Owners of in-ground pools up to 10 by 5 m want the floor and lower walls cleaned while the filter pump runs, with nobody steering. They need a suction pool cleaner: a head on the end of the pump's hose that travels about, gathers dirt and sends it to the filter. The pump's suction is its only source of power.

The head must not keep to one path, and must get itself out of corners. It meets leaves and nuts one week and fine sand the next, and the owner must be able to suit it to either without tools. When something jams, the owner opens the waterway and clears it by hand. Lifted out, the head must empty itself.

The maker is a plastics moulder. Every extra mould has to earn its cost. Assembly is by hand, with no gluing and no adjusting on the line.

| Target or limit | Value |
|---|---|
| Yearly volume | 30,000 |
| Factory cost | 50 euros at most |
| Size without hose, width x length x height | 500 x 240 x 250 mm at most |
| Dry mass | 3 kg at most |
| Swept width | 290 mm at least |
| Travel on the floor | 5 m/min at least |
| Largest debris | nuts of 20 mm |
| Supply | 100 l/min with 0.1 bar across the head; suction inside up to 0.3 bar |
| Hose connector | fits a 38 mm spigot and clips under a 41.8 mm ring |
| Hose pull | 50 N |
| Set down on one corner | 100 N |
| Hand pressing on the covers | 50 N |
| Surroundings | chlorinated or salt water, sand, full sun |

---

## What the hose can power

The supply is worth 100 l/min x 0.1 bar = 16.7 W. I plan on a water turbine giving 0.16 N m at 300 rpm, which is 5 W and asks for 30% efficiency. I take its stall torque as 0.32 N m. Both figures need a test in water.

An 11-tooth pinion on each end of the rotor drives a 47-tooth wheel, so the two side shafts turn at 70 rpm and share 0.16 x 47/11 = 0.68 N m. I estimate 0.15 N m of drag for each impeller. The tracks need little: 3 N of traction at the belt's 17.1 mm radius on the sprocket is 0.05 N m. That leaves about half for grit and friction. In running, each track's output is designed for 0.4 N m.

The worst case is one jammed side, which receives the whole stall torque: 0.32 x 47/11 = 1.37 N m.

## Main choices

| Question | Chosen | Rejected | Why it loses |
|---|---|---|---|
| Running gear | A belt each side, over two wheels and a high sprocket | Four driven wheels | Each wheel needs gearing down from shafts 70.5 mm above the axles; one belt does this for two |
| Rotor | Seven hinged paddles | Fixed vanes | Vanes of the same 56 mm reach put the chamber's rear wall past 92 mm, beyond the lid's hinge at 85 mm, and can pinch a nut |
| Steering | Each track reverses now and then, by snap action | A cam that slides the clutch directly | A 40 degree ramp takes 5.3 s, so the clutch dogs would grind half engaged |
| Buoyancy | Foam floats | Sealed hollow pieces | They need a watertight joint, and the line does no gluing |

## Holding on to a wall

Grip comes from suction. I estimate 0.9 N from the vortex in each impeller's shroud and 0.7 N at the mouth. At a friction of 0.8 this gives (0.9 + 0.9 + 0.7) x 0.8 = 2.0 N of pull up a wall.

About 350 cm³ of foam lifts 3.4 N and should leave the head weighing 1.2 N in water. Without it the head would weigh 4.6 N and could not climb. Carrying 1.2 N takes 1.2 / 0.8 = 1.5 N of the 2.5 N of grip, so the height that nuts need under keel and rims may cost 1.0 N of it. The foam sits high, under the hood and the shoulders, to keep the head upright.

The treads reach 98.5 mm ahead of the middle and the latch button 96.5 mm, so going forward the tracks meet a wall first.

## A path nobody steers

In each gearbox, two mitre gears turn opposite ways, joined by an idler. A splined shifter locks the track's shaft to one or the other. Three 11:42 steps drive a cam at about 1.3 rpm. The cam winds a fork to its dead centre; a sprung lever, the jumper, then throws it over and the dogs go fully home.

One side's cam has 42 teeth and the other's 41. Their phases drift through every combination in about 33 minutes at full speed, so the heading keeps changing and nobody has to time the gears in assembly.

## Getting nuts through and sand up

The mouth is 27.8 by 45 mm and stands 28 mm above the floor. Keel, funnel and, across a 290 mm path, the shrouds' rims clear the floor by at least 23 mm: a keel at 20 mm would leave a nut no play, and rims that fell to 17 mm would push it ahead. The narrowest place after it is about 23 mm, between the rotor's hub and the chamber's front. Paddles swing out there and fold behind, where the chamber is only 41.5 mm in radius.

For sand, a reducer clicks into the mouth and roughly halves its area, which speeds the flow. A finger pulls it out at a notch.

Two impellers, 180 mm apart, sweep dirt toward the mouth. Their driving bevel gears both stand inboard, so the front edges of both move inward. Soft brush fingers end at floor level and bend over steps, leaving the weight on the tracks.

## Opening by hand

The upper half of the turbine chamber carries the lid, and hinges at the rear on a 4 mm pin. Shut, it traps the rotor's bearings; open, the rotor lifts out. Suction helps to close it, with up to 31 x 100 mm x 0.03 MPa = 93 N.

A hose pull of 50 N straight up acts 82 mm ahead of the hinge and the latch 113 mm ahead, so the hook takes 36 N. I design it for 40 N. A pull that also leans to the rear has a lever of up to 124 mm and can bring 55 N, which has to be tested. The axle's 4 mm ends then bend at 27.5 x 3.4 / 6.3 = 15 MPa, about a quarter of acetal's strength; the test must show that the hook isn't drawn off its catch. The hook overlaps its catch by 2.7 mm and moves 3.5 mm when the button is pressed, which frees it.

## Pieces and how they are made

Cost decides three things. Most side pieces fit left and right when turned end for end, so one mould serves both. All 20 ball bearings are the same size, 10 x 26 x 8 mm. There is no slip clutch, so the bevel teeth must survive a stall: it puts 119 N on a tooth and bends it at 32 MPa, about half of acetal's short-term strength, so a long stall has to be tested. The gear covers are handed, because the rotor lies behind the side shafts on both sides.

| Pieces | Material | Process and what it asks |
|---|---|---|
| Chassis, outer covers, lid, hood, guards, wheels, side frames | ASA, for sun | Injection moulded; mostly 2.2 to 2.4 mm walls with draft |
| Drive frame, upper chamber, gear covers, gearbox cases and lids | ABS | Injection moulded; housings split on the shaft axes so that seats draw straight |
| Gears, rotor, paddles, clutch, latch, swivel, collar | Acetal, which runs wet without grease | Injection moulded; 0.16 module of backlash lets sand pass |
| Shrouds, impellers, funnel, reducer | PP | Injection moulded |
| Tracks | TPU | Moulded endless, 1.5% short, to do without a tensioner; the tension left after creep has to be measured |
| Brushes, bungs, rim seals | TPE | Moulded; the seals are a second shot on the upper chamber |
| Shafts | 316 stainless | Turned from 6 mm hexagon bar, which drives hubs without keys |
| Springs | 316 stainless | Coiled, from wire that the coiler buys in |
| Lid float, side floats | Foam | Die-cut sheet; steam-moulded beads |

Bearings, screws, steel washers, clips and pins are bought. There are no cables, and the only hose is the pump's.

## Assembly and service

1. Click the funnel into the chassis; add latch and drive frame.
2. Fit the impeller shafts, then the side shafts and the rotor, then the gear covers.
3. Build each gearbox from above and slide it onto its side shaft. The side frame lines it up before the screws go in.
4. Fit shrouds and impellers from below.
5. Hinge on the upper chamber; add side floats and covers.
6. Fit sprockets, wheels, tracks and guards.
7. Add lid, its float, hood, swivel and collar, and click in the reducer.

Hub caps prise off and brushes pull out for replacement.

## Check against the brief

| Target | Verdict |
|---|---|
| 30,000 a year | Not shown yet: moulded, turned, coiled and bought pieces suit it, but cavities and cycle times (for 7 x 30,000 = 210,000 paddles, say) and assembly hours must be worked out |
| 50 euros | Not costed; shared moulds, one bearing size and no slip clutch serve it, but pieces, moulds and labour must be added up before release |
| Size | Met: about 442 x 207 x 220 mm, against 500 x 240 x 250 mm |
| 3 kg | Estimated at 2.5 kg; to be weighed |
| Swept width 290 mm | Met: 325 mm over the outer brush tips; a 35 mm strip in the middle is left to the mouth's suction |
| 5 m/min | To be tested: 7.5 m/min at 300 rpm, but only 5.0 at 200 rpm |
| Nuts of 20 mm | To be tested: keel, funnel and rims leave such a nut at least 23 - 20 = 3 mm of play. The grip of mouth and shrouds and the pick-up of sand must be measured at that height, and the gap of about 23 mm inside has moving paddles in it |
| Supply and 0.3 bar suction | To be tested: turbine output, and stiffness of the chamber walls |
| Hose connector | Met: 38 mm spigot with a 41.8 mm ring |
| Hose pull 50 N | To be tested in every direction; leaning to the rear, the latch sees 55 N, more than the 40 N I design it for, though its axle bends at only 15 MPa, so hook, comb and latch spring must be worked out for 55 N; the collar's two barbs see about 25 N / 5.2 mm² = 5 MPa |
| 100 N on a corner | To be tested as a blow; the axle bends at 100 x 16.3 / 93 = 17.5 MPa with the load at the tread's middle, but at 100 x 31.8 / 93 = 34 MPa with it at the outer edge. The axle's shoulder has no radius in the model yet, so its notch stress must be worked out first |
| 50 N on the covers | To be tested |
| Water, sand, sun | To be tested: the springs are of 316 wire, as 304 would pit in salt water. Acetal needs a long test in chlorinated water, and a sun test at the button, collar, swivel and hub caps |
| Floor, lower walls, corners, varied path | To be tested |
| Change for sand, clear a jam, no tools | Met for the waterway: reducer, latch and loose rotor; the hose comes off before the lid is opened |
| Empties itself | To be tested; keel, hub, impellers and gearboxes have drains |

Three trade-offs remain. In reverse, the hood's rear edge, at 108 mm, touches a wall before the treads; if the corner test shows that this holds the head fast, the hood must be shortened, and with it the lid's tray (at 102 mm) and the float in it. A jammed impeller stops the whole head until it is cleared from below, and whether fingers can do that has to be tried. The belt is moulded in its running shape and not as a round ring, so its pull ripples by an estimated 3 N.

design.py (build123d, millimetres) builds the pieces and their assembly, and ends with product, the parts list, where each made piece names the folder of its shop programs. Its other words: bodies: what moves as one, the first standing still; joins: how the copies of a body hold; joints: a tree, each at 0 in the pose drawn; stops: copies that meet at the end of a range; couples: gears, screws, belts and cables; followers: pushed along until they touch; rolls: how it runs on the floor; springs: their two ends; order: each copy with the way it comes from, and how far; show: about six seconds of the product at work; along: threaded on before the wire is fixed; limbs: a latch, tab or flap that bends as part of its piece; yearly: how many are made in a year; spec: the ratings, loads, sizes and flows of such a product; drives: what moves each axis. Part 1 of 4:

FILE: design.py
"""Head of a tracked suction pool cleaner, lid open. X across, Y to the rear, Z up.

The pool pump draws water through the mouth, past a paddle turbine and out through the swivel. The turbine drives
two side shafts; each turns an impeller and, through a cam-timed reversing gearbox, a track.
The leader hose with its regulator valve is taken off before the lid is opened, and is no part of the head.
"""

import math
from functools import cache

from build123d import *


# Moulding
WALL = 2.4
THIN = 2.2  # wall of the drive's housings
DRAFT = 1.0
LEAST_DRAFT = 0.6  # tall ribs, bores and seams
PLAY = 0.25  # running fits between moulded pieces, on the diameter
SLIP = 0.15  # hubs slide onto their shafts and into their bearings, whose acetal rings would bind on a tight seat
SEAM = 0.2

# Axes
AXIS_Z = 110  # turbine, side shafts and sprockets; the housings split here
IMPELLER_X = 90
WHEEL_Y, WHEEL_Z = 59, 39.5  # the treads stand ahead of body, button and fenders, and meet a wall first
HINGE_Y, HINGE_Z, LID_OPEN = 85, 114, 90
SWIVEL_Y = 3
LATCH_Y, LATCH_Z, LATCH_SWING = -31, 66.05, 3.8

# Gears: module, teeth
SPUR_M, PINION_TEETH, SPUR_TEETH = 1.25, 11, 47
BEVEL, MITRE = (2, 14, 7), (1.5, 24, 6)  # and width of face: at the impellers, and in the gearboxes
TIMER_M, TIMER_PINION, TIMER_WHEEL = 1, 11, 42
SHIFT = 0.35  # profile shift of the pinions; their wheels have as much less
BACKLASH = 0.16  # in modules, for a pair: sand must pass
ROTOR_Y = SPUR_M * (PINION_TEETH + SPUR_TEETH) / 2

# Standard parts
HEX, HEX_CHAMFER, RIB_W = 6, 0.7, 0.6  # across the flats of every shaft
HEX_CORNER = HEX / math.sqrt(3)
BEARING_BORE, BEARING_D, BEARING_W = 10, 26, 8  # size 6000
JOURNAL_R = (BEARING_BORE - SLIP) / 2
SHOULDER_D = 13  # hubs bear on the inner ring only
SEAT_R, LIP_R = BEARING_D / 2 + 0.05, 10.5
SCREW_D, SCREW_HOLE, PILOT, BOSS_D = 3.5, 4, 2.9, 7.4  # thread-forming screws
END_SCREW_D, END_SCREW_L, END_THREAD_L, END_HOLE_L, TAP_DRILL = 3, 8, 8, 11, 2.5  # M3 in the shafts' ends
WHEEL_WASHER, SHAFT_WASHER = (4.3, 12, 1), (3.2, 9, 0.8)  # DIN 9021: bore, outside, thickness
CLIP_D, CLIP_T, CLIP_GROOVE_W = 5, 0.7, 0.8  # DIN 6799

# Body: a quarter of its plan (x, y) at each height
CROWN_Z, CROWN_R = 150, 2200
BODY = {
    150: [(0, 83), (60, 77), (116, 66), (146, 56), (165, 46), (177, 33), (184, 17), (186, 0)],
    133: [(0, 96), (60, 94.5), (116, 90), (150, 82), (170, 73), (183, 59), (189, 34), (191, 0)],
    99: [(0, 92), (60, 90), (116, 85), (144, 77), (161, 68), (172, 55), (177, 32), (178, 0)],
    80: [(0, 84), (59, 82), (113, 77), (136, 70), (149, 62), (158, 50), (162, 30), (163, 0)],
    64: [(0, 70), (55, 68), (102, 64), (119, 59), (128, 52), (133, 43), (135, 26), (136, 0)],
}
FASCIA_Z = 80  # lower edge of fascia and rear cover
SEAM_LINE = [(121, 55), (115.8, FASCIA_Z - 1), (115.8, 99), (116.5, 132.3), (133.3, 143), (133.3, 158)]  # (x, z) between shoulder and fascia
SEAM_Y, SEAM_DRAFT = 100, 3  # from there the seam leans in, so that the moulds shut cleanly along it
OPENING_FRONT = [(0, -62), (70, -58), (105, -50), (135, -36)]
OPENING_REAR = [(0, 84), (45, 84), (72, 71), (75.5, 49), (92, 41.5), (135, 29.5)]
GRILLE_Z, GRILLE_PITCH, GRILLE_SLOT, GRILLE_COUNT, GRILLE_DEPTH = 101, 3, 1.5, 10, 0.8
CORNER_GRILLE = [(120, 100.5), (124.5, 100.5), (134, 106.5), (156, 109.4), (166, 129.8), (120, 129.8)]
FRAME_W, FRAME_H = 2.6, 1.4  # its raised frame
CHEEK = [(119.5, 52, 56), (122.5, 75, 81), (127, 81, 95), (134.5, 81.5, 102), (158, 72, 105), (173, 59, 112), (205, 30, 122), (205, 30, 30)]  # its edge
CHEEK_DEPTH, CHEEK_SLOPE = 3.4, (0.5, -0.4)  # it is sunk under the grille; its bevel runs out and down so much for each millimetre inward
BADGE = [(23, 97), (41, 131.5), (25, 131.5), (25, 122.5)]  # right half (x, z)
BADGE_PEGS, BADGE_PEG_D = [(-26, 115), (26, 115)], 3
STAKE_Y, STAKE_D, STAKE_H = -90, 5.4, 1.4  # the pegs' heads
VENTS = [[(27.8, 140.1), (58.8, 140.1), (58.8, 145), (27.8, 145.5)], [(61.2, 140.1), (82, 140.1), (92, 141.5), (99, 143.8), (61.2, 144.9)]]
SCOOP_X, SCOOP_FLOOR = 26.5, [(80, 139.3), (98, 141.2), (115, 147)]  # (x, z): round the vents, it sweeps up to a point
SCOOP_BACK = [(22, -82.2), (70, -76.5), (118, -65)]  # in plan
VENT_FIN_X, VENT_FIN = 60, [(-76, 138.4), (-85, 138.4), (-78, 146.6), (-76, 146.6)]  # (y, z)
REAR_NOTCH = [(25.8, 105), (25.8, 118), (37, 118), (37, 160)]  # right half (x, z), where hinge and upper chamber pass
WELL_X, WELL_Z, WELL_CORNER = (40.6, 77.5), 112.6, 6  # inside of the well on each side of the hinge
WELL_PLAN, WELL_DRAIN = [(36, 100), (36, 76), (46, 52), (84, 52), (84, 100)], 7.8
SHELF_X, SHELF_Y, SHELF_Z = (71.5, 108), 33, (91, 101)  # inside of the well's lower step: its sides, its front edge, its floor and rim
ARCH = [(55, 64.4), (55, 101), (19, 134.7)]  # right half (y, z) of the side frame; 2 mm over the tread, it lets grit pass but no tooth jump
TAB_T, HEEL = 2.6, 8.5  # a cover's tab reaches past its screw, over a rib on the boss
SHOULDER_SCREW, FASCIA_SCREW, REAR_SCREW = (107, 63, 76), (80, -46, 81), (56, 62, 81)

# Chassis
DECK_Z, KEEL_Z = 64, 23  # nuts of 20 mm pass under the keel
DECK_EDGE = [(0, 89), (55, 89), (108, 89), (132, 85), (152, 78), (178, 63)]
WELL_R = 82.3  # under the deck; the keel's flanks run round both impellers, and leave a waist between them
ROLL_AT, ROLL_ANGLE, ROLL_R = (105, -90), 29, 67  # the deck rolls off toward each corner
CHIN, NOSE_TOP = [(52, KEEL_Z), (62, 25.1), (72, 32.5)], (90, DECK_Z - WALL)  # (y, z) of the rounded nose, ahead of the middle
WAIST = [(26, KEEL_Z), (17, 24.4), (9, 28)]  # (y, z) ahead of the middle: the keel curls up into the mouth
RAMP, STERN = [(45, 31), (71, KEEL_Z)], [(78, 25.2), (83.5, 33)]  # (y, z) of the keel behind the mouth
BILGE_DRAIN, BILGE_DRAIN_Y = (24, 2), (-46, 71.5)  # a slot across the lowest line of each hollow in the keel lets water and sand out
NOSE = [(27, 19), (49, 50.5), (65, 57.4), (88, 62)]  # right half (x, z): its flank, and the arch over the shroud
NOSE_PLATE, NOSE_DIMPLE, NOSE_BROW = [(48, -3), (54, 18), (43, 32)], [(33, -3), (19, 26)], 2.8  # right halves, across and up its face
BUMPER = [(86, 72.5), (102, 79), (124, 79), (137, 52)]  # right half (x, z) of its top, with the raised wing
BUMPER_FACE = [(50, 0.4), (65, 0.7), (80, 4.5)]  # (z, how far it has leant back from the deck's edge)
BUMPER_BACK = [(62, 84.8), (76, 84.3), (88, 80.8), (100, 77.8), (116, 76.5), (140, 71)]  # right half, in plan
WING_HOLLOW = [(84.5, 50), (85, 68), (102.5, 76.6), (122.5, 76.6), (135.3, 50)]  # (x, z)
SIDE_X = 178  # outer face of the side walls
FENDER = [(64.6, 47), (65.6, 10.8), (85.5, 24), (94.5, 47), (91, 67), (83, 84), (72, 86)]  # (y, z)
FENDER_FACE = [(176.4, 9), (167.6, 28), (163.5, 47), (165.8, 68), (171.5, 88)]  # (x, z) of its inner face
FENDER_LIP = [(SIDE_X, 63), (179, 75), (181.6, 88)]  # (x, z): its top flares out toward the track
GUARD_SCREW_Z, GUARD_SCREW_X, GUARD_PEG_Z = 55, 195, 78
MOUTH_X, MOUTH_Y, MOUTH_Z, MOUTH_STEP_Z = 13.9, (-4, 41), 28, 46
HATCH_X, HATCH_Y = 20.8, (-10, 45.5)  # where throat and funnel pass through the deck
FUNNEL_LIP_Z, FUNNEL_TAIL_Y, FUNNEL_RIBS = 23, 62, (49, 55)  # tail and ribs end no lower than the lips
FRAME_SCREWS, TROUGH_DRAIN = [(51, -12), (51, 12)], (51, 0)
REDUCER_Y, REDUCER_PARTING_Y = (-2, 25, 39), 12  # its front, the end of its floor, the end of its legs
REDUCER_BARB, REDUCER_RETURN = 0.95, 60  # height of its barbs, and the angle of their undersides to the pull
SHROUD_WALL, SHROUD_R = 1.9, 76.4  # its bore, under the deck
SHROUD_EDGE = [(10, 23), (90, 26), (190, 18)]  # (x, z) of its rim; out to x = 145 it clears 23 mm, for nuts
SHROUD_GAP = [(20.6, 5), (24.8, 70)]  # (x, z): it is open toward the mouth
SHROUD_ANGLES = (150, 130, 110, 90, 70, 50, 30)  # round the impeller; at each, (radius, z) of its bowl
SHROUD_FOOT = [(80.5, 6), (80, 6), (80.5, 6), (80.5, 6), (82, 6), (90, 6), (104, 6)]
SHROUD_CREASE = [(88, 30), (90, 37), (88, 41), (87, 42), (90.3, 40), (98.3, 34), (112, 24)]
SHROUD_TOP = [(91, 66), (95, 66), (90, 66), (88, 66), (91.3, 66), (99.4, 66), (115, 66)]

# Tracks and wheels
TRACK_X, TRACK_W = 197.5, 31
WHEEL_R, SPROCKET_R, SPROCKET_TEETH = 34.5, 16, 11  # where the belt lies
BELT_T, TREAD_H, TOOTH_H, TREAD_SLOTS, GUIDE_W = 2.2, 2.8, 3, 66, 4
BELT_SHORT = 1.6  # the belt, of 85 Shore A, is moulded round centres this much closer: 1.5% of stretch, about 25 N
CAP_R, CAP_Z = 14.2, 14.7
CATCH_Z, CATCH_W, CATCH_H, CATCH_RETURN = 7.2, 5.2, 0.5, 40  # the cap's two barbs
WHEEL_BEARING_Z = (-16.3, -4)  # two in each wheel, from the middle of the belt
SPOKES, WHEEL_WEB = 8, 12.1  # the back of the star, from the middle of the belt
APRON_R, APRON_Z, APRON_Y = 31, 62.5, 51.3  # the side frame, behind each wheel
ARCH_TUCK = 4.5  # its arch ends so far under the skin
GUARD_X, GUARD_TAB_X = 214.6, 205.5  # its rim, and the face of the sunk tab that takes its screw
GUARD = [(8.5, 47), (17.5, 58), (30, 68), (45, 75), (60, 76.6), (71.5, 73.5), (76.5, 85), (57.5, 104), (48, 100)]  # right half (y, z)
GUARD_FACE = [(217, 58), (218.6, 82), (221.6, 106)]  # (x, z): it leans out toward the hooks
GUARD_CHIN = (206, 47)  # (x, z)
GUARD_PANEL, GUARD_FLOOR = [(12, 59.5), (28, 73.5), (49, 83), (38, 98)], [(210, 62), (220.6, 95)]  # right half (y, z), and (x, z) of its sloping floor
GUARD_STEP_Z, HOOK = 65, [(GUARD_X + 1, 1.2), (206, 1.8), (203.8, 2.8), (202.8, 5)]  # at each x, how much shorter the hook is
GUARD_BROW, GUARD_BROW_X = ([(17.2, 59.3), (33, 71), (52, 77.2)], [(50, 79.6), (31, 73.6), (15, 61.6)]), 220  # over each wheel

# Turbine
CHAMBER_X, CHAMBER_FRONT, CHAMBER_R = 15.5, -22.5, 41.5  # inside; the radius is about the rotor
RIM_W = 3.4
ROOF = [(CHAMBER_R, 0), (CHAMBER_R + 0.1, 25), (43.6, 52), (49, 78), (56.4, 105)]  # (radius, degrees): it winds in and folds the open paddles gently
PADDLES, PADDLE_R, PADDLE_L, PADDLE_TILT = 7, 31.5, 24.5, 13
PADDLE_SWING = (-81.5, 1)  # from its heel on the hub to its back on a pip, where its tip still clears the next heel
ROTOR_X, NECK_R, SLEEVE_D = 14.3, 9.5, 13
KNUCKLE_X, TRUNNION_D = 7.5, 3.2
HUB_VENT_R, HUB_VENT_D = 22.5, 3  # in each corner of the hollow hub, so that it floods and drains however it stands
KEY_WHEEL_X, KEY_WHEEL_R = 21, 28
ROTOR_BEARING_X, PINION_END_X = 31, 62

# Side shafts
SPUR_X, SPUR_W = 46, 8
INNER_BEARING_X, OUTER_BEARING_X = 63.5, 106.5
DRUM_X, DRUM_R, SMALL_DRUM_X, SMALL_DRUM_R, DRUM_CUT_Y = (39, 62.5), 33.5, (91, 105.8), 22.5, 18.5
HOUSING_END_X = 116.4
COVER_SCREWS, LUG_T = [(66.5, -31), (109.5, -19), (109.5, 19), (72.5, 21.5)], 3
FLARE_Y, FLARE_Z, FLARE_L = 17.5, 132, 8  # the square end of each cover
GUSSETS = [(71.6, [(-35.6, AXIS_Z), (-35.2, 123), (-7, 134), (-6, AXIS_Z)]), (78, [(29, AXIS_Z), (28.6, 129), (19, 131), (4, 124), (4, AXIS_Z)])]  # x, and (y, z)
SIDE_SHAFT_X = (43, 125)

# Impellers
IMPELLER_R, IMPELLER_HUB_R, IMPELLER_Z, BLADE_PLACES = 67, 20, (10, 50), 8
IMPELLER_PHASE = 360 / BEVEL[1]
BRUSH_R, BRUSH_T, BRUSH_TIP_Z = 51, 3, 0  # the fingers sweep the floor, and leave the weight on the tracks
FINGER_Z, FINGER_BEND = 23.5, 54  # their root, and the angle to which a step or a stone bends them
BUNG_D, BUNG_HEAD_D, BUNG_HEAD_T = 7.6, 11, 1.2  # closes the way to the impeller's screw
BELL_DRAIN, BELL_DRAIN_D = (15, 1.5 * 360 / BLADE_PLACES), 4  # (radius, degrees): at the foot of the bell, between two blades
IMPELLER_SHAFT_Z = 44

# Reversing gearbox
BOX_X = 145  # where the axes of its three mitre gears meet
BOX_PLAN = [(120, -51.2), (170, -51.2), (170, 11.5), (174.6, 19), (174.6, 39), (163, 51.2), (120, 51.2)]
BOX_POSTS, BOX_LEDGES = [(126, -44.9), (126, 44.9), (164, -44.9)], [(122.9, 14), (167.1, -14), (166.6, 43.1)]  # under the bridge
BOX_FEET, BOX_SCREWS, BOX_DRAIN, BOX_TOP = [(125.8, -34), (125.8, 34)], [(116.4, 41), (173.6, -24)], (158, -32), 116
BOX_SPIGOT_D = 6  # round each screw, to locate the lid
BOX_LOBE_Y, BOX_LOBE_R = -31, 18.5  # the round lobe at its inner end
MITRE_BACK, MITRE_HUB_D, MITRE_NOSE_R = 20.5, 12, 6.7
DOGS, DOG_H, DOG_R, DOG_ARC, DOG_RAKE, DOG_CREST = 3, 2.8, (7, 10.5), 30, 8, 0.8
GATE_WELL, CAM_GATE, MITRE_GATE = (2.8, 0.6), (-3.1, 0), (6.5, 0)  # diameter, depth and places of the notches that sink gates under a hub's running face
SPLINES, SPLINE_R, SPLINE_W = 6, (5.1, 6.3), 3
SHIFTER_L, SHIFTER_R, THROW = 16, 8.1, 5.8
OUTPUT_BEARING_X, OUTPUT_SHAFT_X, OUTPUT_PILOT_D, OUTPUT_PILOT_L = 170, (126, 204), 5, 8
TIMER_ANGLE, CAM_ANGLE = -90, 81  # where the timer gear and the cam wheel stand, seen from the idler
TIMER_Z, TIMER_W, BRIDGE_Z = 71.6, 3.5, 82.1
TIMER_PIN, IDLER_AXLE, PIN_Z, PIN_PRESS = (4, 18), (5, 30), 66, 0.06  # diameter and length
CAM_Z, CAM_W, CAM_DEPTH = 75.6, 6, 4.4
CAM_RIM_R, CAM_LOBE_R = (17.6, 12.5), (12.4, 7.4)  # the walls of its groove, in forward gear and in reverse
CAM_PUSH, CAM_RELIEF, CAM_LEAD = 40, 28, (17, 12)  # degrees: the ramp that pushes, the one that gives way, and how far they stand apart
# Cam wheel B has one tooth less, so the two sides drift through every phase and are never timed: one side in reverse
# pivots the cleaner by 260 or 295 degrees less the tracks' slip, and both together back it away.
CAM_TEETH, CAM_DWELLS, CAM_PHASES = (TIMER_WHEEL, TIMER_WHEEL - 1), (2, 10), (200, 120)
FORK_ARM, FOLLOWER_ARM, FORK_LEAN, FORK_SWING = 36, 13, 19, 23  # it rocks about an upright axis
FORK_T, FORK_PIVOT_D, FORK_STUD_D, FOLLOWER_D, YOKE_PIN_D = 4, 5, 5.6, 4.5, 3.6
BEAK_ARM, BEAK_R, BEAK_ANGLE, ROOF_ANGLE = 17.2, 0.8, 28, 40  # the fork's beak rides over the jumper's roof
JUMPER_AT, JUMPER_BACK_X, JUMPER_SWING, SNAP_Z = (151, 14.4), 156.4, 8.5, 88.2

# Lid, as it lies when shut
LID_PLAN = [(0, -65), (65, -62), (113, -55), (139, -46), (150, -25), (147, 8), (132, 45), (108, 78)]
LID_LEVELS = [(142, 0), (154, 2.5), (173, 25)]  # (z, how far the side has leant in)
LID_Z, LID_R, LID_GAP = 171.5, 925, 0.4  # shut, its rim stays clear of the body
TRAY_X, TRAY_Y, TRAY_Z = 62, (58, 102), 154
FLOAT_X, FLOAT_Y, FLOAT_T, FLOAT_R = 58.6, 18.7, 12, 3.5
SIDE_FLOAT_X, FLOAT_LEG_X, FLOAT_LEG_Y, FLOAT_LEG_Z = (133, 168), (116, 152), 52.6, 92.5
LADDER_X, LADDER_W, LADDER_Y, LADDER_Z, LADDER_CELLS = 47.5, 10, (-40, 52), 161.5, 5
HOOD_PLAN = [(0, -40), (30, -33), (60, -8), (75, 25), (78, 60), (74, 92), (58, 107), (0, 108)]
HOOD_Z, HOOD_R, HOOD_Y = 177.5, 750, 25
HOOD_GRIP = [(65.4, 2), (69.6, 12), (72.6, 22), (74.7, 32)]  # pips along each flank
HOOD_SCREW, LID_SCREW = (53, 80), (9, 67)
RIM_Z = AXIS_Z + 0.1
SEAL = [(0, 1.5), (1.2, 1.5), (1.2, 0), (2.25, -1.1), (1.9, -1.5), (0, 0)]  # its section, outward and up: a root, and a lip that suction presses down
SEAL_LAND, SEAL_REBATE = 0.9, 1  # the lip bends 0.4 mm, with about 5 N all round
OUTLET_R, SWELL_Z, OUTLET_Z = 26, 153, 195.5
LID_KEY = [(-22, 144), (-26, 144), (-38, 152), (-38, 165), (-22, 165)]  # (y, z)
BARB_Z, BARB_W = 183, 8
COMB_Y, COMB_Z, COMB_TEETH = -29, 118.3, 6
HINGE_PIN_D, HINGE_PIN_L, HINGE_EAR_X = 4, 50, (19.4, 24.8)
LID_REST = [(92.6, 119.4), (96, 120.45)]  # (y, z) of the bar that the open lid lies on
COLLAR_R, COLLAR_Z = 35, (177.8, 202)
NOTCHES, NOTCH_W, NOTCH_R, NOTCH_Z = 4, 13, 28.4, 180.4  # open at the top
FLANGE_Z, THRUST_T = OUTLET_Z + 1.5, 1.4  # the swivel's flange and the washer under it
SPIGOT_D, SPIGOT_BORE, SPIGOT_RING_Z, SPIGOT_Z = 38, 33, 207, 220  # the regulator of the 38 mm leader hose clips on here
BUTTON_X, BUTTON_Z, BUTTON_Y = 23, (127, 141.5), (-96.5, -80)
LATCH_ARM_X, LATCH_ARM_Z = 8.4, (123, BUTTON_Z[0] + 2.6)  # its top, at the plate and at the button
LATCH_SPRING_Z, LATCH_SPRING_Y = 107, (-54, -32.4)

ADD, CUT, KEEP = Mode.ADD, Mode.SUBTRACT, Mode.INTERSECT
SIDES = (1, -1)


# ---------------------------------------------------------------- sketches and features


def slope(degrees):
    return math.tan(math.radians(degrees))


def polar(r, degrees):
    return r * math.cos(math.radians(degrees)), r * math.sin(math.radians(degrees))


def at_x(x):
    """Sketch plane with (y, z) in it; lengths run toward +X."""
    return Plane.YZ.offset(x)


def at_y(y):
    """Sketch plane with (x, z) in it; lengths run toward -Y."""
    return Plane.XZ.offset(-y)


def at_z(z):
    return Plane.XY.offset(z)


def both_sides(half):
    """A symmetric outline from its right half."""
    return [*half, *((-u, v) for u, v in reversed(half) if u)]


def four_corners(x, y):
    return [(i * x, j * y) for i in SIDES for j in SIDES]


def clockwise(points):
    return sum(a[0] * b[1] - a[1] * b[0] for a, b in zip(points, [*points[1:], points[0]])) < 0


def polygon(plane, points, r=0.0):
    with BuildSketch(plane) as sketch:
        Polygon(*(points[::-1] if clockwise(points) else points), align=None)
        if r:
            fillet(sketch.vertices(), r)
    return sketch.sketch


def oblong(plane, us, vs, r=0.0):
    return polygon(plane, [(us[0], vs[0]), (us[1], vs[0]), (us[1], vs[1]), (us[0], vs[1])], r)


def hexagon(plane, flats):
    with BuildSketch(plane) as sketch:
        RegularPolygon(flats / 2, 6, major_radius=False)
    return sketch.sketch


def arcs(plane, *runs):
    """A closed outline: a run of three points is an arc, a longer one a spline, and lines join the runs."""
    if clockwise([point for run in runs for point in run]):
        runs = [run[::-1] for run in runs[::-1]]
    edges = []
    for run, following in zip(runs, [*runs[1:], runs[0]]):
        if len(run) > 3:
            edges.append(Edge.make_spline([Vector(p) for p in run]))
        elif len(run) > 1:
            edges.append(Edge.make_three_point_arc(*run) if len(run) == 3 else Edge.make_line(*run))
        if math.dist(run[-1], following[0]) > 1e-6:
            edges.append(Edge.make_line(run[-1], following[0]))
    return plane * Face(Wire(edges))


def smooth(plane, points):
    """A closed spline with a knot at each point, so that outlines of one family loft evenly."""
    edge = Edge.make_spline([Vector(p) for p in points], periodic=True, parameters=list(range(len(points) + 1)))
    return plane * Face(Wire([edge]))


def moved_in(ring, by):
    """The points of an anticlockwise ring, moved inward; by is one distance, or one for each point."""
    out = []
    for k, (x, y) in enumerate(ring):
        before, after = Vector(x, y) - Vector(ring[k - 1]), Vector(ring[(k + 1) % len(ring)]) - Vector(x, y)
        along = (before.normalized() + after.normalized()).normalized()
        step = by[k] if isinstance(by, list) else by
        out.append((x - along.Y * step, y + along.X * step))
    return out


def shrunk(face, by):
    """A flat outline, offset inward."""
    return Face(face.wire().offset_2d(-by, kind=Kind.INTERSECTION)) if by else face


def pad(sketch, length, mode=ADD, taper=DRAFT):
    """A drafted extrusion: it narrows away from its sketch."""
    extrude(sketch, length, taper=taper, mode=mode)


def prism(sketch, reach, mode=ADD):
    """A straight extrusion to both sides of its sketch."""
    extrude(sketch, reach, both=True, mode=mode)


def pegs(plane, spots, d, length, mode=ADD, taper=DRAFT):
    """Round bosses or cored holes, d across at the plane and drafted away from it."""
    tip = d - 2 * abs(length) * slope(taper)
    start = (Align.CENTER, Align.CENTER, Align.MIN)
    with Locations(*[plane.location * Pos(*spot) * Rot(180 * (length < 0), 0, 0) for spot in spots]):
        if taper:
            Cone(d / 2, tip / 2, abs(length), align=start, mode=mode)
        else:
            Cylinder(d / 2, abs(length), align=start, mode=mode)


def pilots(plane, spots, depth):
    """Cored holes for thread-forming screws."""
    pegs(plane, spots, PILOT, depth, CUT, LEAST_DRAFT)


def lead_ins(plane, spots, d, way, size=0.5):
    """Chamfers on the mouths of holes that are d across and run that way from the plane."""
    pegs(plane, spots, d + 2 * size, way * 2 * size, CUT, 45)


def turned(profile, mode=ADD, at=(0, 0)):
    """Revolves (r, z) points about the upright axis through at."""
    revolve(polygon(Plane((*at, 0), (1, 0, 0), (0, -1, 0)), profile), Axis((*at, 0), (0, 0, 1)), mode=mode)


def drum(xs, y, r, way, edge=0.0, z=AXIS_Z, taper=0.0):
    """Half a cylinder about a cross shaft at y, above the split (way 1) or below it (way -1), with drafted ends."""
    x0, x1 = sorted(xs)
    lean = (r + 1) * slope(LEAST_DRAFT)
    with BuildPart() as part:
        pegs(at_x(x0 - 1), [(y, z)], 2 * r, x1 - x0 + 2, taper=taper)
        prism(polygon(at_y(y), [(x0, z), (x1, z), (x1 - lean, z + way * (r + 1)), (x0 + lean, z + way * (r + 1))]), r + 1, KEEP)
        if edge:
            fillet(part.edges().filter_by(GeomType.ELLIPSE), edge)
    return part.part


def drums(steps, y, way, side=1, z=AXIS_Z):
    """A stepped half shell's outside or inside, from rows (x from, x to, radius)."""
    return [drum((side * x0, side * x1), y, r, way, z=z) for x0, x1, r in steps]


def dome(top, radius, reach, mode, y=0):
    """All that lies under a shallow spherical crown."""
    edge, middle = [(r, top - radius + math.sqrt(radius**2 - r**2)) for r in (reach, reach / 2)]
    section = arcs(Plane((0, y, 0), (0, 1, 0), (1, 0, 0)), [edge, middle, (0, top)], [(0, 0), (reach, 0)])
    revolve(section, Axis((0, y, 0), (0, 0, 1)), mode=mode)


def flipped(profile, side):
    return [(side * u, v) for u, v in profile]


# ---------------------------------------------------------------- outer skin


def whole_ring(quarter):
    """An anticlockwise ring from the quarter that runs from the Y axis to the X axis."""
    upper = [*reversed(quarter), *((-x, y) for x, y in quarter[1:])]
    return [*upper, *((x, -y) for x, y in reversed(upper[1:-1]))]


@cache
def skin(inset=0.0):
    """The body as one solid, inset by a wall: chamfered crest, flank, and a rounded chin."""
    top, crease, waist, chin, foot = BODY
    rings = {z: whole_ring(quarter) for z, quarter in BODY.items()}

    def section(z, other, lift):
        steep = [inset * math.hypot(1, math.dist(a, b) / (z - other)) for a, b in zip(rings[z], rings[other])]
        return smooth(at_z(z + lift * inset), moved_in(rings[z], steep))

    sections = [section(top, crease, 0), section(crease, waist, -0.4), section(waist, crease, 0.15), section(chin, waist, 0.3), section(foot, chin, -0.1)]
    with BuildPart() as part:
        loft(sections[:3], ruled=True)
        loft(sections[2:])
        dome(CROWN_Z - 0.2 - inset, CROWN_R, 210, KEEP)
    return part.part


def grille(plane, field):
    """The level slots that lie within a field."""
    with BuildSketch(plane) as sketch:
        with Locations(*[(0, GRILLE_Z + k * GRILLE_PITCH + GRILLE_SLOT / 2) for k in range(GRILLE_COUNT)]):
            Rectangle(400, GRILLE_SLOT)
        add(polygon(Plane.XY, field), mode=KEEP)
    return sketch.sketch


def engraved(sketches, length, depth):
    """What a sketch takes out of the skin, to an even depth."""
    with BuildPart() as part:
        for sketch in sketches:
            extrude(sketch, length)
        add(skin(depth), mode=CUT)
    return part.part


def between_seams(way, gap=0.0, line=SEAM_LINE):
    """All that lies between the shoulders, in front (way -1) or behind (way 1)."""
    edge = [(x - gap, z) for x, z in line]
    with BuildPart() as part:
        pad(polygon(at_y(way * SEAM_Y), both_sides(edge)), way * SEAM_Y, taper=SEAM_DRAFT)
    return part.part


def panel(way):
    """The skin between the shoulders."""
    with BuildPart() as part:
        add(skin())
        add(skin(WALL), mode=CUT)
        add(between_seams(way, SEAM, SEAM_LINE[1:]), mode=KEEP)
    return part.part


def screw_tab(screw, way, side):
    """A channel that reaches in from a panel's lower edge, past its screw."""
    x, y, z = side * screw[0], *screw[1:]
    reach, end = 92 - way * y, y - way * HEEL
    lean = reach * slope(LEAST_DRAFT)
    with BuildPart() as part:
        pad(oblong(at_y(way * 92), (x - 9, x + 9), (z + 0.02 - lean, z + TAB_T + 0.03 + lean)), way * (reach + HEEL), taper=LEAST_DRAFT)
        for u in (x - 5.5, x + 5.5):
            loft([oblong(at_y(way * 92), (u - 0.8 - lean, u + 0.8 + lean), (z + 1, z + 26)), oblong(at_y(end), (u - 0.7, u + 0.7), (z + 1, z + 8))], ruled=True)
        pegs(at_z(z - 1), [(x, y)], SCREW_HOLE, TAB_T + 2, CUT, 0)
        add(skin(WALL / 2), mode=KEEP)
    return part.part


def opening(way):
    """What the lid's opening takes out of the fascia (way -1) or the rear cover (way 1)."""
    half = OPENING_REAR if way > 0 else OPENING_FRONT
    rim, back = [*reversed(flipped(half, -1)), *half[1:]], [(half[-1][0] + 20, 0), (-half[-1][0] - 20, 0)]
    with BuildPart() as part:
        extrude(polygon(at_z(CROWN_Z - 11), [p for p in rim if p[0]] + back, 7) if way > 0 else arcs(at_z(CROWN_Z - 11), rim, back), 40)
    return part.part


def scoop(side, grow=0.0):
    """The recess round the vents on one side: a level floor that sweeps up outboard, and a back wall under the crest."""

    def section(y):
        rise, inner = (y + 80) * slope(3) - grow, SCOOP_X - 0.8 * grow + (y + 80) * slope(DRAFT)
        floor = [(side * x, z + rise) for x, z in SCOOP_FLOOR]
        return arcs(at_y(y), [(side * inner, floor[0][1])], floor, [(floor[-1][0], 155), (side * inner, 155)])

    back = [(side * x, y + 1.3 * grow) for x, y in SCOOP_BACK]
    with BuildPart() as part:
        loft([section(y) for y in (-99, -58)], ruled=True)
        prism(arcs(at_z(CROWN_Z), back, [(back[-1][0], -100), (back[0][0], -100)]), 20, KEEP)
    return part.part


def make_fascia():
    with BuildPart() as part:
        add(panel(-1))
        add(opening(-1), mode=CUT)
        # Grille and the badge's recess
        add(engraved([grille(at_y(-78), flipped([(26.5, 99), (112.5, 99), (112.5, 131), (43.5, 131)], side)) for side in SIDES], 25, GRILLE_DEPTH), mode=CUT)
        add(engraved([shrunk(polygon(at_y(-78), both_sides(BADGE[:2]), 1.5), -SEAM)], 25, 1), mode=CUT)
        pegs(at_y(STAKE_Y), BADGE_PEGS, STAKE_D + 1, 1.8, taper=0)
        pegs(at_y(-85), BADGE_PEGS, BADGE_PEG_D + SLIP, 15, CUT, 0)
        # Vents in their scoops, and the window for the latch button
        for side in SIDES:
            add(scoop(side, THIN) & skin(WALL / 2))
            add(scoop(side), mode=CUT)
            for vent in VENTS:
                pad(polygon(at_y(-84), flipped(vent, side)), -19, CUT, LEAST_DRAFT)
            prism(polygon(at_x(side * VENT_FIN_X), VENT_FIN), 0.9)
        pad(oblong(at_y(-78), (-BUTTON_X - 1.2, BUTTON_X + 1.2), (BUTTON_Z[0] - 4.3, 145.4), 1.5), 24, CUT, LEAST_DRAFT)
        for side in SIDES:
            add(screw_tab(FASCIA_SCREW, -1, side))
        # Hollow post that seats the latch spring
        with BuildPart(mode=Mode.PRIVATE) as post:
            pegs(at_y(-95), [(0, LATCH_SPRING_Z)], 11.4, -95 - LATCH_SPRING_Y[0] - 4, taper=LEAST_DRAFT)
            add(skin(1.7), mode=KEEP)
        add(post.part)
        pegs(at_y(LATCH_SPRING_Y[0] + 4), [(0, LATCH_SPRING_Z)], 7.6, 4, CUT, LEAST_DRAFT)
        pegs(at_y(LATCH_SPRING_Y[0]), [(0, LATCH_SPRING_Z)], 5.8, 36, CUT, LEAST_DRAFT)
    return part.part


def badge_blank(beyond):
    """The badge with pegs that stand so far out behind the fascia."""
    with BuildPart() as part:
        extrude(polygon(at_y(-78), both_sides(BADGE), 1.5), 25)
        add(skin(-0.8), mode=KEEP)
        add(skin(0.98), mode=CUT)
        pegs(at_y(STAKE_Y - 3.2), BADGE_PEGS, BADGE_PEG_D, -3.2 - beyond, taper=LEAST_DRAFT)
    return part.part


def make_badge():
    """Its two pegs are heat-staked behind the fascia."""
    with BuildPart() as part:
        add(badge_blank(0))
        pegs(at_y(STAKE_Y), BADGE_PEGS, STAKE_D, -STAKE_H, taper=0)
    return part.part


def rear_well(side):
    """A smooth trough beside the hinge. The cover's screw goes in through the drain in its floor."""
    with BuildPart() as part:
        for wall, lean, mode in ((2.9, LEAST_DRAFT, ADD), (0, -LEAST_DRAFT, CUT)):
            xs = side * (WELL_X[0] - wall), side * (WELL_X[1] + wall)
            pad(oblong(at_y(98), xs, (WELL_Z - wall, 170 + wall), WELL_CORNER + wall), 56, mode, lean)
        prism(polygon(at_z(WELL_Z), flipped(WELL_PLAN, side), 3), 45, KEEP)
        add(skin(WALL / 2), mode=KEEP)
        pegs(at_z(WELL_Z - 4), [(side * REAR_SCREW[0], REAR_SCREW[1])], WELL_DRAIN, 5, CUT, 0)
    return part.part


def rear_shelf(side):
    """The well's lower step, outboard: a shallow tray that covers the shoulder's tab."""
    (x0, x1), (floor, rim) = SHELF_X, SHELF_Z
    with BuildPart() as part:
        for wall, lean, mode in ((3.1, LEAST_DRAFT, ADD), (0, -LEAST_DRAFT, CUT)):
            pad(oblong(at_y(90), (side * (x0 - wall), side * (x1 + wall)), (floor - wall, 130 + wall), WELL_CORNER + wall), 90 - SHELF_Y, mode, lean)
        pad(oblong(at_y(90), (-120, 120), (FASCIA_Z, rim)), 90 - SHELF_Y, KEEP)
        add(skin(WALL / 2), mode=KEEP)
    return part.part


def make_rear_cover():
    notch_x, notch_z = REAR_NOTCH[-1][0], REAR_NOTCH[0][1]
    field = both_sides([(112.5, 99), (112.5, 131), (notch_x + 4, 131), (notch_x + 4, notch_z - 2)])
    with BuildPart() as part:
        add(panel(1))
        add(engraved([grille(at_y(78), field)], -25, GRILLE_DEPTH), mode=CUT)
        add([step(side) for step in (rear_well, rear_shelf) for side in SIDES])
        add(opening(1), mode=CUT)
        pad(polygon(at_y(70), both_sides(REAR_NOTCH), 2), -32, CUT, LEAST_DRAFT)
        for side in SIDES:
            add(screw_tab(REAR_SCREW, 1, side))
    return part.part


def arch(x, inset=0.0, lower=0.0):
    """The side frame's section at x; it narrows outward."""
    (y, z), *rest = ARCH
    return polygon(at_x(x), moved_in(both_sides([(y, z - lower), *rest]), inset + (x - SIDE_X) * slope(LEAST_DRAFT)), 9 - inset)


def cheek(way, grow=0.0):
    """All that lies within the bevelled edge of a shoulder's sunk cheek."""
    out, down = CHEEK_SLOPE
    with BuildPart() as part:
        loft([polygon(at_y(way * at), moved_in([(x + out * (y - at), z + down * (y - at)) for x, y, z in CHEEK][::-1], -grow)) for at in (100, 40)], ruled=True)
    return part.part


@cache
def shoulder_skin(way, inset=0.0):
    """The body at one corner, with its cheek."""
    with BuildPart() as part:
        add(skin(inset))
        extrude(oblong(at_y(0), (105, 200), (64.6, 155)), -way * 110, mode=KEEP)
        add(cheek(way, inset) - skin(inset + CHEEK_DEPTH), mode=CUT)
    return part.part


def shoulder_half(way):
    """In front of the cross drive (way -1) or behind it (way 1), with a framed grille, a sunk cheek and a tab."""
    x, y, z = SHOULDER_SCREW[0], way * SHOULDER_SCREW[1], SHOULDER_SCREW[2]
    field = polygon(at_y(way * 58), CORNER_GRILLE, 1)
    with BuildPart() as tab:
        pad(oblong(at_x(152), (y - 6.9, y + 6.9), (z - 0.45, z + TAB_T + 0.5)), x - HEEL - 152, taper=LEAST_DRAFT)
        for v in (y - 4.9, y + 4.9):
            loft([oblong(at_x(168), (v - 1.4, v + 1.4), (z + 1, z + 15)), oblong(at_x(x - HEEL), (v - 0.65, v + 0.65), (z + 1, z + 7))], ruled=True)
        pegs(at_z(z - 1), [(x, y)], SCREW_HOLE, TAB_T + 2, CUT, 0)
        add(skin(WALL / 2), mode=KEEP)
        add(cheek(way, WALL / 2) - skin(WALL / 2 + CHEEK_DEPTH), mode=CUT)
    with BuildPart() as frame:
        extrude(shrunk(field, -FRAME_W), 40, (0, way, 0))
        add(skin(-FRAME_H), mode=KEEP)
        add(skin(0.4), mode=CUT)
    with BuildPart() as recess:
        extrude(shrunk(field, -0.6), 40, (0, way, 0))
        add(skin(GRILLE_DEPTH), mode=CUT)
    with BuildPart() as part:
        add(shoulder_skin(way))
        add(shoulder_skin(way, WALL), mode=CUT)
        add(between_seams(way), mode=CUT)
        loft([arch(u, -0.4, 15) for u in (112, 195)], ruled=True, mode=CUT)
        add(frame.part)
        add(recess.part, mode=CUT)
        extrude(grille(at_y(way * 62), CORNER_GRILLE), -way * 35, mode=CUT)
        add(tab.part)
    return part.part


def make_shoulder():
    """Right-hand as drawn; turned end for end it is the left one."""
    with BuildPart() as part:
        add([shoulder_half(way) for way in SIDES])
    return part.part


def arch_gap():
    """The side frame is open below, where the gearbox stands on the deck."""
    with BuildPart() as part:
        pad(oblong(at_x(SIDE_X + SEAM), (-APRON_Y, APRON_Y), (55, 70)), -60, taper=-LEAST_DRAFT)
    return part.part


def make_side_frame():
    """Closes the shoulder's arch behind the track, and holds the gearbox's snout together."""
    face = SIDE_X + SEAM + THIN
    with BuildPart() as soffit:
        loft([arch(face - 1), arch(195)], ruled=True)
        pad(polygon(at_x(195), moved_in(both_sides(ARCH), 1.7), 7), face - 2 - 195, CUT, LEAST_DRAFT)
        add(skin(), mode=KEEP)
    with BuildPart() as part:
        loft([arch(125), arch(face)], ruled=True)
        loft([arch(124, THIN), arch(face - THIN, THIN)], ruled=True, mode=CUT)
        add(arch_gap(), mode=CUT)
        with BuildPart(mode=Mode.PRIVATE) as hidden:
            add(skin(ARCH_TUCK))
            extrude(oblong(at_x(face - THIN - 3), (-70, 70), (50, 150)), 20, mode=CUT)
        add(hidden.part, mode=CUT)
        add(soffit.part)
        axles = [(way * WHEEL_Y, WHEEL_Z) for way in SIDES]
        with BuildSketch(at_x(face)):
            with Locations(*axles):
                Circle(APRON_R)
            add(oblong(Plane.XY, (-100, 100), (0, APRON_Z)), mode=KEEP)
            add(oblong(Plane.XY, (-APRON_Y, APRON_Y), (21, 68)))
        extrude(amount=-THIN)
        for spots, d in ((axles, 12.1), ([(0, AXIS_Z)], 2 * (SEAT_R + THIN) + PLAY), ([(0, GUARD_SCREW_Z)], 8.5)):
            pegs(at_x(face), spots, d, -THIN, CUT, 0)
            lead_ins(at_x(face - THIN), spots, d, 1, 0.8)
        pegs(at_x(face), [(0, GUARD_PEG_Z)], 9.9, -THIN, CUT, 0)
    return part.part


# ---------------------------------------------------------------- chassis


@cache
def under_deck(drop=0.0):
    """All that lies under the deck's top face, lowered by drop."""
    top, r = DECK_Z - drop, ROLL_R - drop
    across = Vector(*polar(1, -ROLL_ANGLE))
    bend = [(r * math.sin(a), top - r + r * math.cos(a)) for a in (0, 0.55, 1.1)]
    with BuildPart() as part:
        prism(arcs(Plane((*ROLL_AT, 0), across, across.cross(Vector(0, 0, 1))), bend, [(bend[-1][0] + 14, 0), (-200, 0)], [(-200, top)]), 220)
        extrude(oblong(at_z(0), (0, 200), (-110, 0)), 70, mode=KEEP)
        mirror(about=Plane.XZ)
        mirror(about=Plane.YZ)
    return part.part


def well(r, side=1):
    """A round room about an impeller, r at the deck and wider below."""
    with BuildPart() as part:
        pegs(at_z(0), [(side * IMPELLER_X, 0)], 2 * (r + DECK_Z * slope(LEAST_DRAFT)), DECK_Z + 20, taper=LEAST_DRAFT)
    return part.part


def deck_plan(z, inset):
    edge = [(x, y - inset) for x, y in DECK_EDGE]
    rear = [*reversed(edge), *flipped(edge[1:], -1)]
    return arcs(at_z(z), rear, [(x, -y) for x, y in reversed(rear)])


def hull(way, inset=0.0):
    """Side view of the keel in front of the mouth (way -1) or behind it (way 1)."""
    runs = [WAIST[::-1], CHIN] if way < 0 else [RAMP, [RAMP[1], *STERN]]
    runs += [[NOSE_TOP], [(NOSE_TOP[0], 75)], [(runs[0][0][0], 75)]]
    return shrunk(arcs(at_x(0), *(flipped(run, way) for run in runs)), inset)


def nose(inset=0.0):
    """The keel seen from the front."""
    right, left = ([*flipped(NOSE, side), (side * NOSE[-1][0], 90)] for side in SIDES)
    return shrunk(arcs(at_y(0), right[:1], right[1:4], right[4:], left[4:], left[3:0:-1], left[:1]), inset)


def on_nose(half, lift, brow=0.0, inset=0.0):
    """An outline on the nose's sloping face, lifted off it, and by brow more at the top."""
    foot, top = Vector(0, -CHIN[-1][0], CHIN[-1][1]), Vector(0, -NOSE_TOP[0] - brow, NOSE_TOP[1])
    face = Plane(foot, (1, 0, 0), Vector(1, 0, 0).cross(top - foot)).offset(lift)
    return shrunk(polygon(face, both_sides(half), 7), inset)


def hatch(grow=0.0):
    """The way through deck and keel for the throat."""
    with BuildPart() as part:
        pad(oblong(at_z(DECK_Z + 3), (-HATCH_X - grow, HATCH_X + grow), (HATCH_Y[0] - grow, HATCH_Y[1] + grow)), KEEL_Z - DECK_Z, taper=-LEAST_DRAFT)
    return part.part


def fender(inset):
    """The four blades, or with an inset their hollows, which open toward the tracks."""
    face, past = [(x + inset, z) for x, z in FENDER_FACE], SIDE_X + 8
    lip = [[(past, face[-1][1]), (past, face[0][1])]] if inset else [FENDER_LIP[::-1], [(SIDE_X, face[0][1])]]
    with BuildPart() as part:
        leans = (0.3, 0) if inset else (0, 0.3)
        loft([shrunk(arcs(at_x(x), FENDER[:1], FENDER[1:4], FENDER[3:6], FENDER[6:]), inset + lean) for x, lean in zip((160, past), leans)], ruled=True)
        prism(arcs(at_y(0), face[:3], face[2:], *lip), 110, KEEP)
        mirror(about=Plane.XZ)
        mirror(about=Plane.YZ)
    return part.part


def bumpers(inset):
    """Front and rear: a bar that leans back and widens into a raised wing at each end; or with an inset the wings' hollows."""

    def back(z, lean):
        half = [(x, y + inset + lean) for x, y in BUMPER_BACK]
        runs = [half, *([(i * x, j * y) for x, y in half][::order] for i, j, order in ((1, -1, -1), (-1, -1, 1), (-1, 1, -1)))]
        return arcs(at_z(z), *runs)

    outlines = [flipped(WING_HOLLOW, side) for side in SIDES] if inset else [both_sides(BUMPER)]
    with BuildPart() as part:
        for outline in outlines:
            prism(polygon(at_y(0), outline, 1.5 if inset else 4), 100)
        loft([deck_plan(z, lean + inset) for z, lean in BUMPER_FACE], mode=KEEP)
        loft([back(z, (z - DECK_Z) * slope(-DRAFT if inset else DRAFT)) for z in (45, 85)], ruled=True, mode=CUT)
        if not inset:
            add(under_deck(WALL / 2), mode=CUT)
    return part.part


def deck_holes():
    """Screws that come up through shroud and deck, on the right-hand side."""
    return [*FRAME_SCREWS, *BOX_FEET]

def make_chassis():
    with BuildPart() as plate:
        loft([on_nose(NOSE_PLATE, -0.8), on_nose(NOSE_PLATE, -0.4, NOSE_BROW, 5.5)], ruled=True)
        loft([on_nose(NOSE_DIMPLE, 0.6, NOSE_BROW), on_nose(NOSE_DIMPLE, 0.15, 0, 5)], ruled=True, mode=CUT)
    with BuildPart() as keel:
        for way in SIDES:
            prism(hull(way), 100)
        add(plate.part)
        prism(nose(), 100, KEEP)
        extrude(oblong(at_z(DECK_Z - 1), (-110, 110), (-110, 110)), 20, mode=CUT)
        add([well(WELL_R, side) for side in SIDES], mode=CUT)
    with BuildPart() as bilge:
        for way in SIDES:
            prism(hull(way, WALL), 70)
        prism(nose(WALL), 100, KEEP)
        pad(oblong(at_z(DECK_Z + 2), (-66, 66), (-84.6, 84.6)), -50, KEEP)
        add([*(well(WELL_R + WALL + 0.5, side) for side in SIDES), hatch(WALL)], mode=CUT)
    with BuildPart() as part:
        # Deck, keel and bumpers
        add(under_deck())
        add(under_deck(WALL), mode=CUT)
        add(keel.part)
        loft([deck_plan(10, -0.9), deck_plan(85, 0.4)], ruled=True, mode=KEEP)
        add([bilge.part, hatch()], mode=CUT)
        with BuildSketch(at_z(KEEL_Z)):
            with Locations(*[(0, y) for y in BILGE_DRAIN_Y]):
                SlotOverall(*BILGE_DRAIN)
        extrude(amount=2 * WALL, both=True, mode=CUT)
        add(bumpers(0))
        add(bumpers(WALL), mode=CUT)
        # Side walls with their fenders
        with BuildPart(mode=Mode.PRIVATE) as wall:
            prism(polygon(at_y(0), [(SIDE_X, 9), (SIDE_X, DECK_Z), (SIDE_X - 2.9, DECK_Z), (SIDE_X - 2.2, 9)]), 69)
            prism(polygon(at_x(0), both_sides([(0, 16), (25, 16), (43, 10.6), (69, 10.6), (69, DECK_Z)])), 200, KEEP)
            add(under_deck(WALL / 2), mode=KEEP)
            mirror(about=Plane.YZ)
        add([wall.part, fender(0)])
        add(fender(WALL), mode=CUT)
        for side in SIDES:
            # Stub axles and the post for the track guard
            axles, seat, end = [(-WHEEL_Y, WHEEL_Z), (WHEEL_Y, WHEEL_Z)], TRACK_X + WHEEL_BEARING_Z[0], TRACK_X + WHEEL_BEARING_Z[1] + BEARING_W + 0.1
            for y, z in axles:
                pad(oblong(at_z(z - 2), (side * (SIDE_X - 3.6), side * SIDE_X), (y - 8, y + 8)), 10.5, taper=LEAST_DRAFT)
            pegs(at_x(side * (SIDE_X - 1)), axles, 11.8, side * (seat - SIDE_X + 1), taper=LEAST_DRAFT)
            pegs(at_x(side * seat), axles, 2 * JOURNAL_R, side * (end - seat - 0.4), taper=0)
            pegs(at_x(side * (end - 0.4)), axles, 2 * JOURNAL_R, side * 0.4, taper=45)
            pilots(at_x(side * end), axles, side * (SIDE_X - 1.5 - end))
            pegs(at_x(side * (SIDE_X - 1)), [(0, GUARD_SCREW_Z)], 8.2, side * (GUARD_SCREW_X - SIDE_X + 1), taper=LEAST_DRAFT)
            pilots(at_x(side * GUARD_SCREW_X), [(0, GUARD_SCREW_Z)], side * (SIDE_X - GUARD_SCREW_X))
            # Pilot rings for the drive frame, and holes for the impellers and the screws from below
            turned([(15.6, DECK_Z - 1), (15.6, DECK_Z + 1.8), (16.2, DECK_Z + 2.5), (17.4, DECK_Z + 2.5), (17.4, DECK_Z - 1)], at=(side * IMPELLER_X, 0))
            pegs(at_z(DECK_Z), [(side * IMPELLER_X, 0)], 2 * LIP_R, -WALL, CUT, 0)
            pegs(at_z(DECK_Z), [(side * x, side * y) for x, y in (*deck_holes(), TROUGH_DRAIN)], SCREW_HOLE, -WALL, CUT, 0)
        # Bosses for the covers
        for (x, y, z), ways in ((SHOULDER_SCREW, SIDES), (FASCIA_SCREW, (1,)), (REAR_SCREW, (1,))):
            spots = [(side * x, way * y) for side in SIDES for way in ways]
            pegs(at_z(DECK_Z - 1), spots, BOSS_D + 0.4, z - DECK_Z + 1)
            du, dv = (HEEL, 1.2) if len(ways) > 1 else (1.2, HEEL)
            for u, v in spots:
                pad(oblong(at_z(DECK_Z - 1), (u - du, u + du), (v - dv, v + dv)), z - DECK_Z + 0.93)
            pilots(at_z(z), spots, DECK_Z - z)
    return part.part


@cache
def bowl(inset=0.0):
    """The right-hand shroud's outside: bevelled from its round rim up to a crease, and from there to the deck's edge."""

    def section(row):
        rear = [(IMPELLER_X + u, v) for u, v in (polar(r, a) for (r, _), a in zip(row, SHROUD_ANGLES))][::-1]
        ring = moved_in([*rear, *((x, -y) for x, y in rear[::-1])], inset)
        points = [Vector(*point, z) for point, (_, z) in zip(ring, [*row[::-1], *row])]
        runs = points[: len(row)], points[len(row) :]
        curves = [Edge.make_spline(run, parameters=list(range(len(run)))) for run in runs]
        return Wire([curves[0], Edge.make_line(runs[0][-1], runs[1][0]), curves[1], Edge.make_line(runs[1][-1], runs[0][0])])

    return Solid.make_loft([section(row) for row in (SHROUD_FOOT, SHROUD_CREASE, SHROUD_TOP)], ruled=True)


def over_rim(lift=0.0):
    """All that lies above the shroud's arched rim."""
    rim = [(x, z + lift) for x, z in SHROUD_EDGE]
    with BuildPart() as part:
        prism(arcs(at_y(0), rim, [(rim[-1][0] + 6, 80), (rim[0][0] - 6, 80)]), 120)
    return part.part


def shroud_ends(gap):
    """What noses and fenders take of the bowl, with a gap; and the side that is open to the mouth."""
    face = [(x - gap, z) for x, z in FENDER_FACE[:3]]
    with BuildPart() as part:
        prism(nose(-gap), 110)
        prism(arcs(at_y(0), face, [(face[-1][0] - 2, 78), (192, 78)], [(188, face[0][1])]), 110)
        add(well(WELL_R - gap), mode=CUT)
        prism(polygon(at_y(0), [*((x + gap, z) for x, z in SHROUD_GAP), (0, SHROUD_GAP[1][1]), (0, SHROUD_GAP[0][1])]), 60)
    return part.part


def make_shroud():
    """A round bore for the impeller, in a bowl that is open to the deck. Right-hand as drawn; turned end for end it is the left one."""
    roof = DECK_Z - WALL
    with BuildPart() as bore:
        add(well(SHROUD_R))
        add(under_deck(WALL + SHROUD_WALL), mode=KEEP)
    with BuildPart() as trough:
        add(bowl(SHROUD_WALL))
        add(over_rim(SHROUD_WALL), mode=KEEP)
        add(well(SHROUD_R + SHROUD_WALL), mode=CUT)
    with BuildPart() as part:
        add(bowl())
        add(over_rim(), mode=KEEP)
        add(under_deck(WALL), mode=KEEP)
        for room in (shroud_ends(0.3), trough.part, bore.part):
            add(room, mode=CUT)
        pegs(at_z(roof), [(IMPELLER_X, 0)], 2 * LIP_R, -SHROUD_WALL, CUT, 0)
        pegs(at_z(roof), [*deck_holes(), TROUGH_DRAIN], SCREW_HOLE, -SHROUD_WALL, CUT, 0)
    return part.part


def on_ramp(y, drop):
    """The point (y, z) that lies so far under the rear keel's ramp."""
    (y0, z0), (y1, z1) = RAMP
    return y, z0 + (y - y0) * (z1 - z0) / (y1 - y0) - drop


def make_funnel():
    """Lines the mouth's recess: two flared lips, and a ribbed ramp behind. Its legs click over the deck, and the throat then locks them."""
    x, top, (front, rear) = HATCH_X - 0.15, MOUTH_Z + WALL, HATCH_Y
    barb = [(x, DECK_Z - 0.2), (x, DECK_Z + 0.05), (x + 0.7, DECK_Z + 0.05), (x + 0.7, DECK_Z + 0.5), (x - 0.3, DECK_Z + 1.8), (x - 1.65, DECK_Z + 1.8), (x - 1.65, DECK_Z - 0.2)]
    ledge = [(x, DECK_Z - WALL - 1.9), (x + 3.2, DECK_Z - WALL - 1.7), (x + 3.2, DECK_Z - WALL - 0.1), (x, DECK_Z - WALL - 0.1)]
    half = [(x - 3.8, MOUTH_Z), (x - 1.5, FUNNEL_LIP_Z), (x, FUNNEL_LIP_Z), *ledge, (x, DECK_Z - 0.2), (x - 1.65, DECK_Z - 0.2), (x - 2, top)]
    with BuildPart() as tail:
        ends = (rear, FUNNEL_TAIL_Y)
        prism(polygon(at_x(0), [*(on_ramp(y, 0.1) for y in ends), on_ramp(ends[1], 2.6), on_ramp(rear - 1, 2.6), (rear - 1, top - 0.5)]), 40)
        for y in FUNNEL_RIBS:
            prism(polygon(at_x(0), [on_ramp(y, 2), on_ramp(y + 0.2, 4.6), on_ramp(y + 1.6, 3.7), on_ramp(y + 3, 2)]), 40)
        add([well(WELL_R, side) for side in SIDES], mode=CUT)
        prism(nose(), 100, KEEP)
    with BuildPart() as part:
        extrude(polygon(at_y(rear), both_sides(half)), rear - front)
        prism(polygon(at_x(0), [(front, top - 1), (front + 2.3, top - 1), (front + 1.9, DECK_Z - 0.2), (front, DECK_Z - 0.2)]), x - 1)
        for side in SIDES:
            extrude(polygon(at_y(rear), flipped(barb, side)), 24)
        drafts = ((FUNNEL_LIP_Z, 0.25), (top - 0.3, 0.1), (DECK_Z + 2, 0.5))
        prism(polygon(at_x(0), [*((front + lean, z) for z, lean in drafts), *((rear - lean, z) for z, lean in drafts[::-1])]), 30, KEEP)
        add(tail.part)
        extrude(oblong(at_z(MOUTH_Z), (-MOUTH_X - 1, MOUTH_X + 1), MOUTH_Y, 2), WALL, mode=CUT)
    return part.part


# ---------------------------------------------------------------- lid


def lid_section(z, lean, inset):
    ring = moved_in([*LID_PLAN, *flipped(LID_PLAN[:0:-1], -1)], lean)
    rear = LID_PLAN[-1][1] - inset - (z - LID_LEVELS[0][0]) * slope(3)
    count = len(LID_PLAN)
    run = [(ring[count][0], rear), *ring[count + 1 :], *ring[: count - 1], (ring[count - 1][0], rear)]
    edge = Edge.make_spline([Vector(p) for p in run], parameters=list(range(len(run))))
    return at_z(z) * Face(Wire([edge, Edge.make_line(run[-1], run[0])]))


@cache
def lid_skin(inset=0.0):
    with BuildPart() as part:
        loft([lid_section(z - inset * (z < 150), lean + inset * steep, inset) for (z, lean), steep in zip(LID_LEVELS, (1, 1.15, 1.9))])
        dome(LID_Z - inset, LID_R, 170, KEEP)
    return part.part


def tray(inset):
    """The float's tray at the back of the lid."""
    with BuildPart() as part:
        pad(oblong(at_z(LID_Z + 1), (inset - TRAY_X, TRAY_X - inset), (TRAY_Y[0] + inset, TRAY_Y[1] - inset), 6 - inset), TRAY_Z + inset - LID_Z - 1, taper=3)
    return part.part


def make_lid():
    with BuildPart() as inside:
        # Ladder ribs, the fork that clocks the lid on the upper chamber, corner ribs, a pad round the neck, and the tray
        cell = (LADDER_Y[1] - LADDER_Y[0] - 2) / LADDER_CELLS
        for side in SIDES:
            x = side * LADDER_X
            pad(oblong(at_z(LID_Z), (x - LADDER_W / 2, x + LADDER_W / 2), LADDER_Y), LADDER_Z - LID_Z)
            for k in range(LADDER_CELLS):
                y = LADDER_Y[0] + 2 + k * cell
                pad(oblong(at_z(LADDER_Z), (x - 3.3, x + 3.3), (y, y + cell - 2)), 11, CUT)
            pad(oblong(at_z(LID_Z), (side * 2.2, side * 4.6), (-40, SWIVEL_Y - OUTLET_R - 2)), -18)
            pad(polygon(at_z(LID_Z), flipped([(83, 58), (84.4, 59.4), (68.4, 75.4), (67, 74)], side)), -11, taper=LEAST_DRAFT)
        pegs(at_z(LID_Z), [(0, SWIVEL_Y)], 80, -4)
        # A push on the lid reaches the chamber through this rib, on the key's top
        pad(oblong(at_z(LID_Z), (-3.5, 3.5), (LID_KEY[2][0], LID_KEY[2][0] + 2)), LID_KEY[3][1] + 0.05 - LID_Z)
        add(tray(0))
        dome(LID_Z - WALL / 2, LID_R, 170, KEEP)
    with BuildPart() as part:
        add(lid_skin())
        add(lid_skin(WALL), mode=CUT)
        dome(CROWN_Z + LID_GAP, CROWN_R, 210, CUT)
        add(inside.part)
        add(tray(WALL), mode=CUT)
        for side in SIDES:
            prism(polygon(at_y(LID_PLAN[-1][1]), flipped([(0, 140), (0, TRAY_Z), (TRAY_X - 3, TRAY_Z), (TRAY_X + 2, 159), (94, 158), (103, 152), (103.5, 140)], side)), 4.5, CUT)
        pegs(at_z(165), [(0, SWIVEL_Y)], 2 * OUTLET_R + 3, 10, CUT, 0)
        pegs(at_z(TRAY_Z), [(side * x, y) for x, y in (HOOD_SCREW, LID_SCREW) for side in SIDES], SCREW_HOLE, WALL, CUT, 0)
    return part.part


@cache
def hood_skin(inset=0.0):
    ring = [*HOOD_PLAN, *flipped(HOOD_PLAN[-2:0:-1], -1)]
    with BuildPart() as part:
        loft([smooth(at_z(z), moved_in(ring, lean + 1.1 * inset)) for z, lean in ((160, -2), (179, 5))], ruled=True)
        dome(HOOD_Z - inset, HOOD_R, 110, KEEP, HOOD_Y)
    return part.part
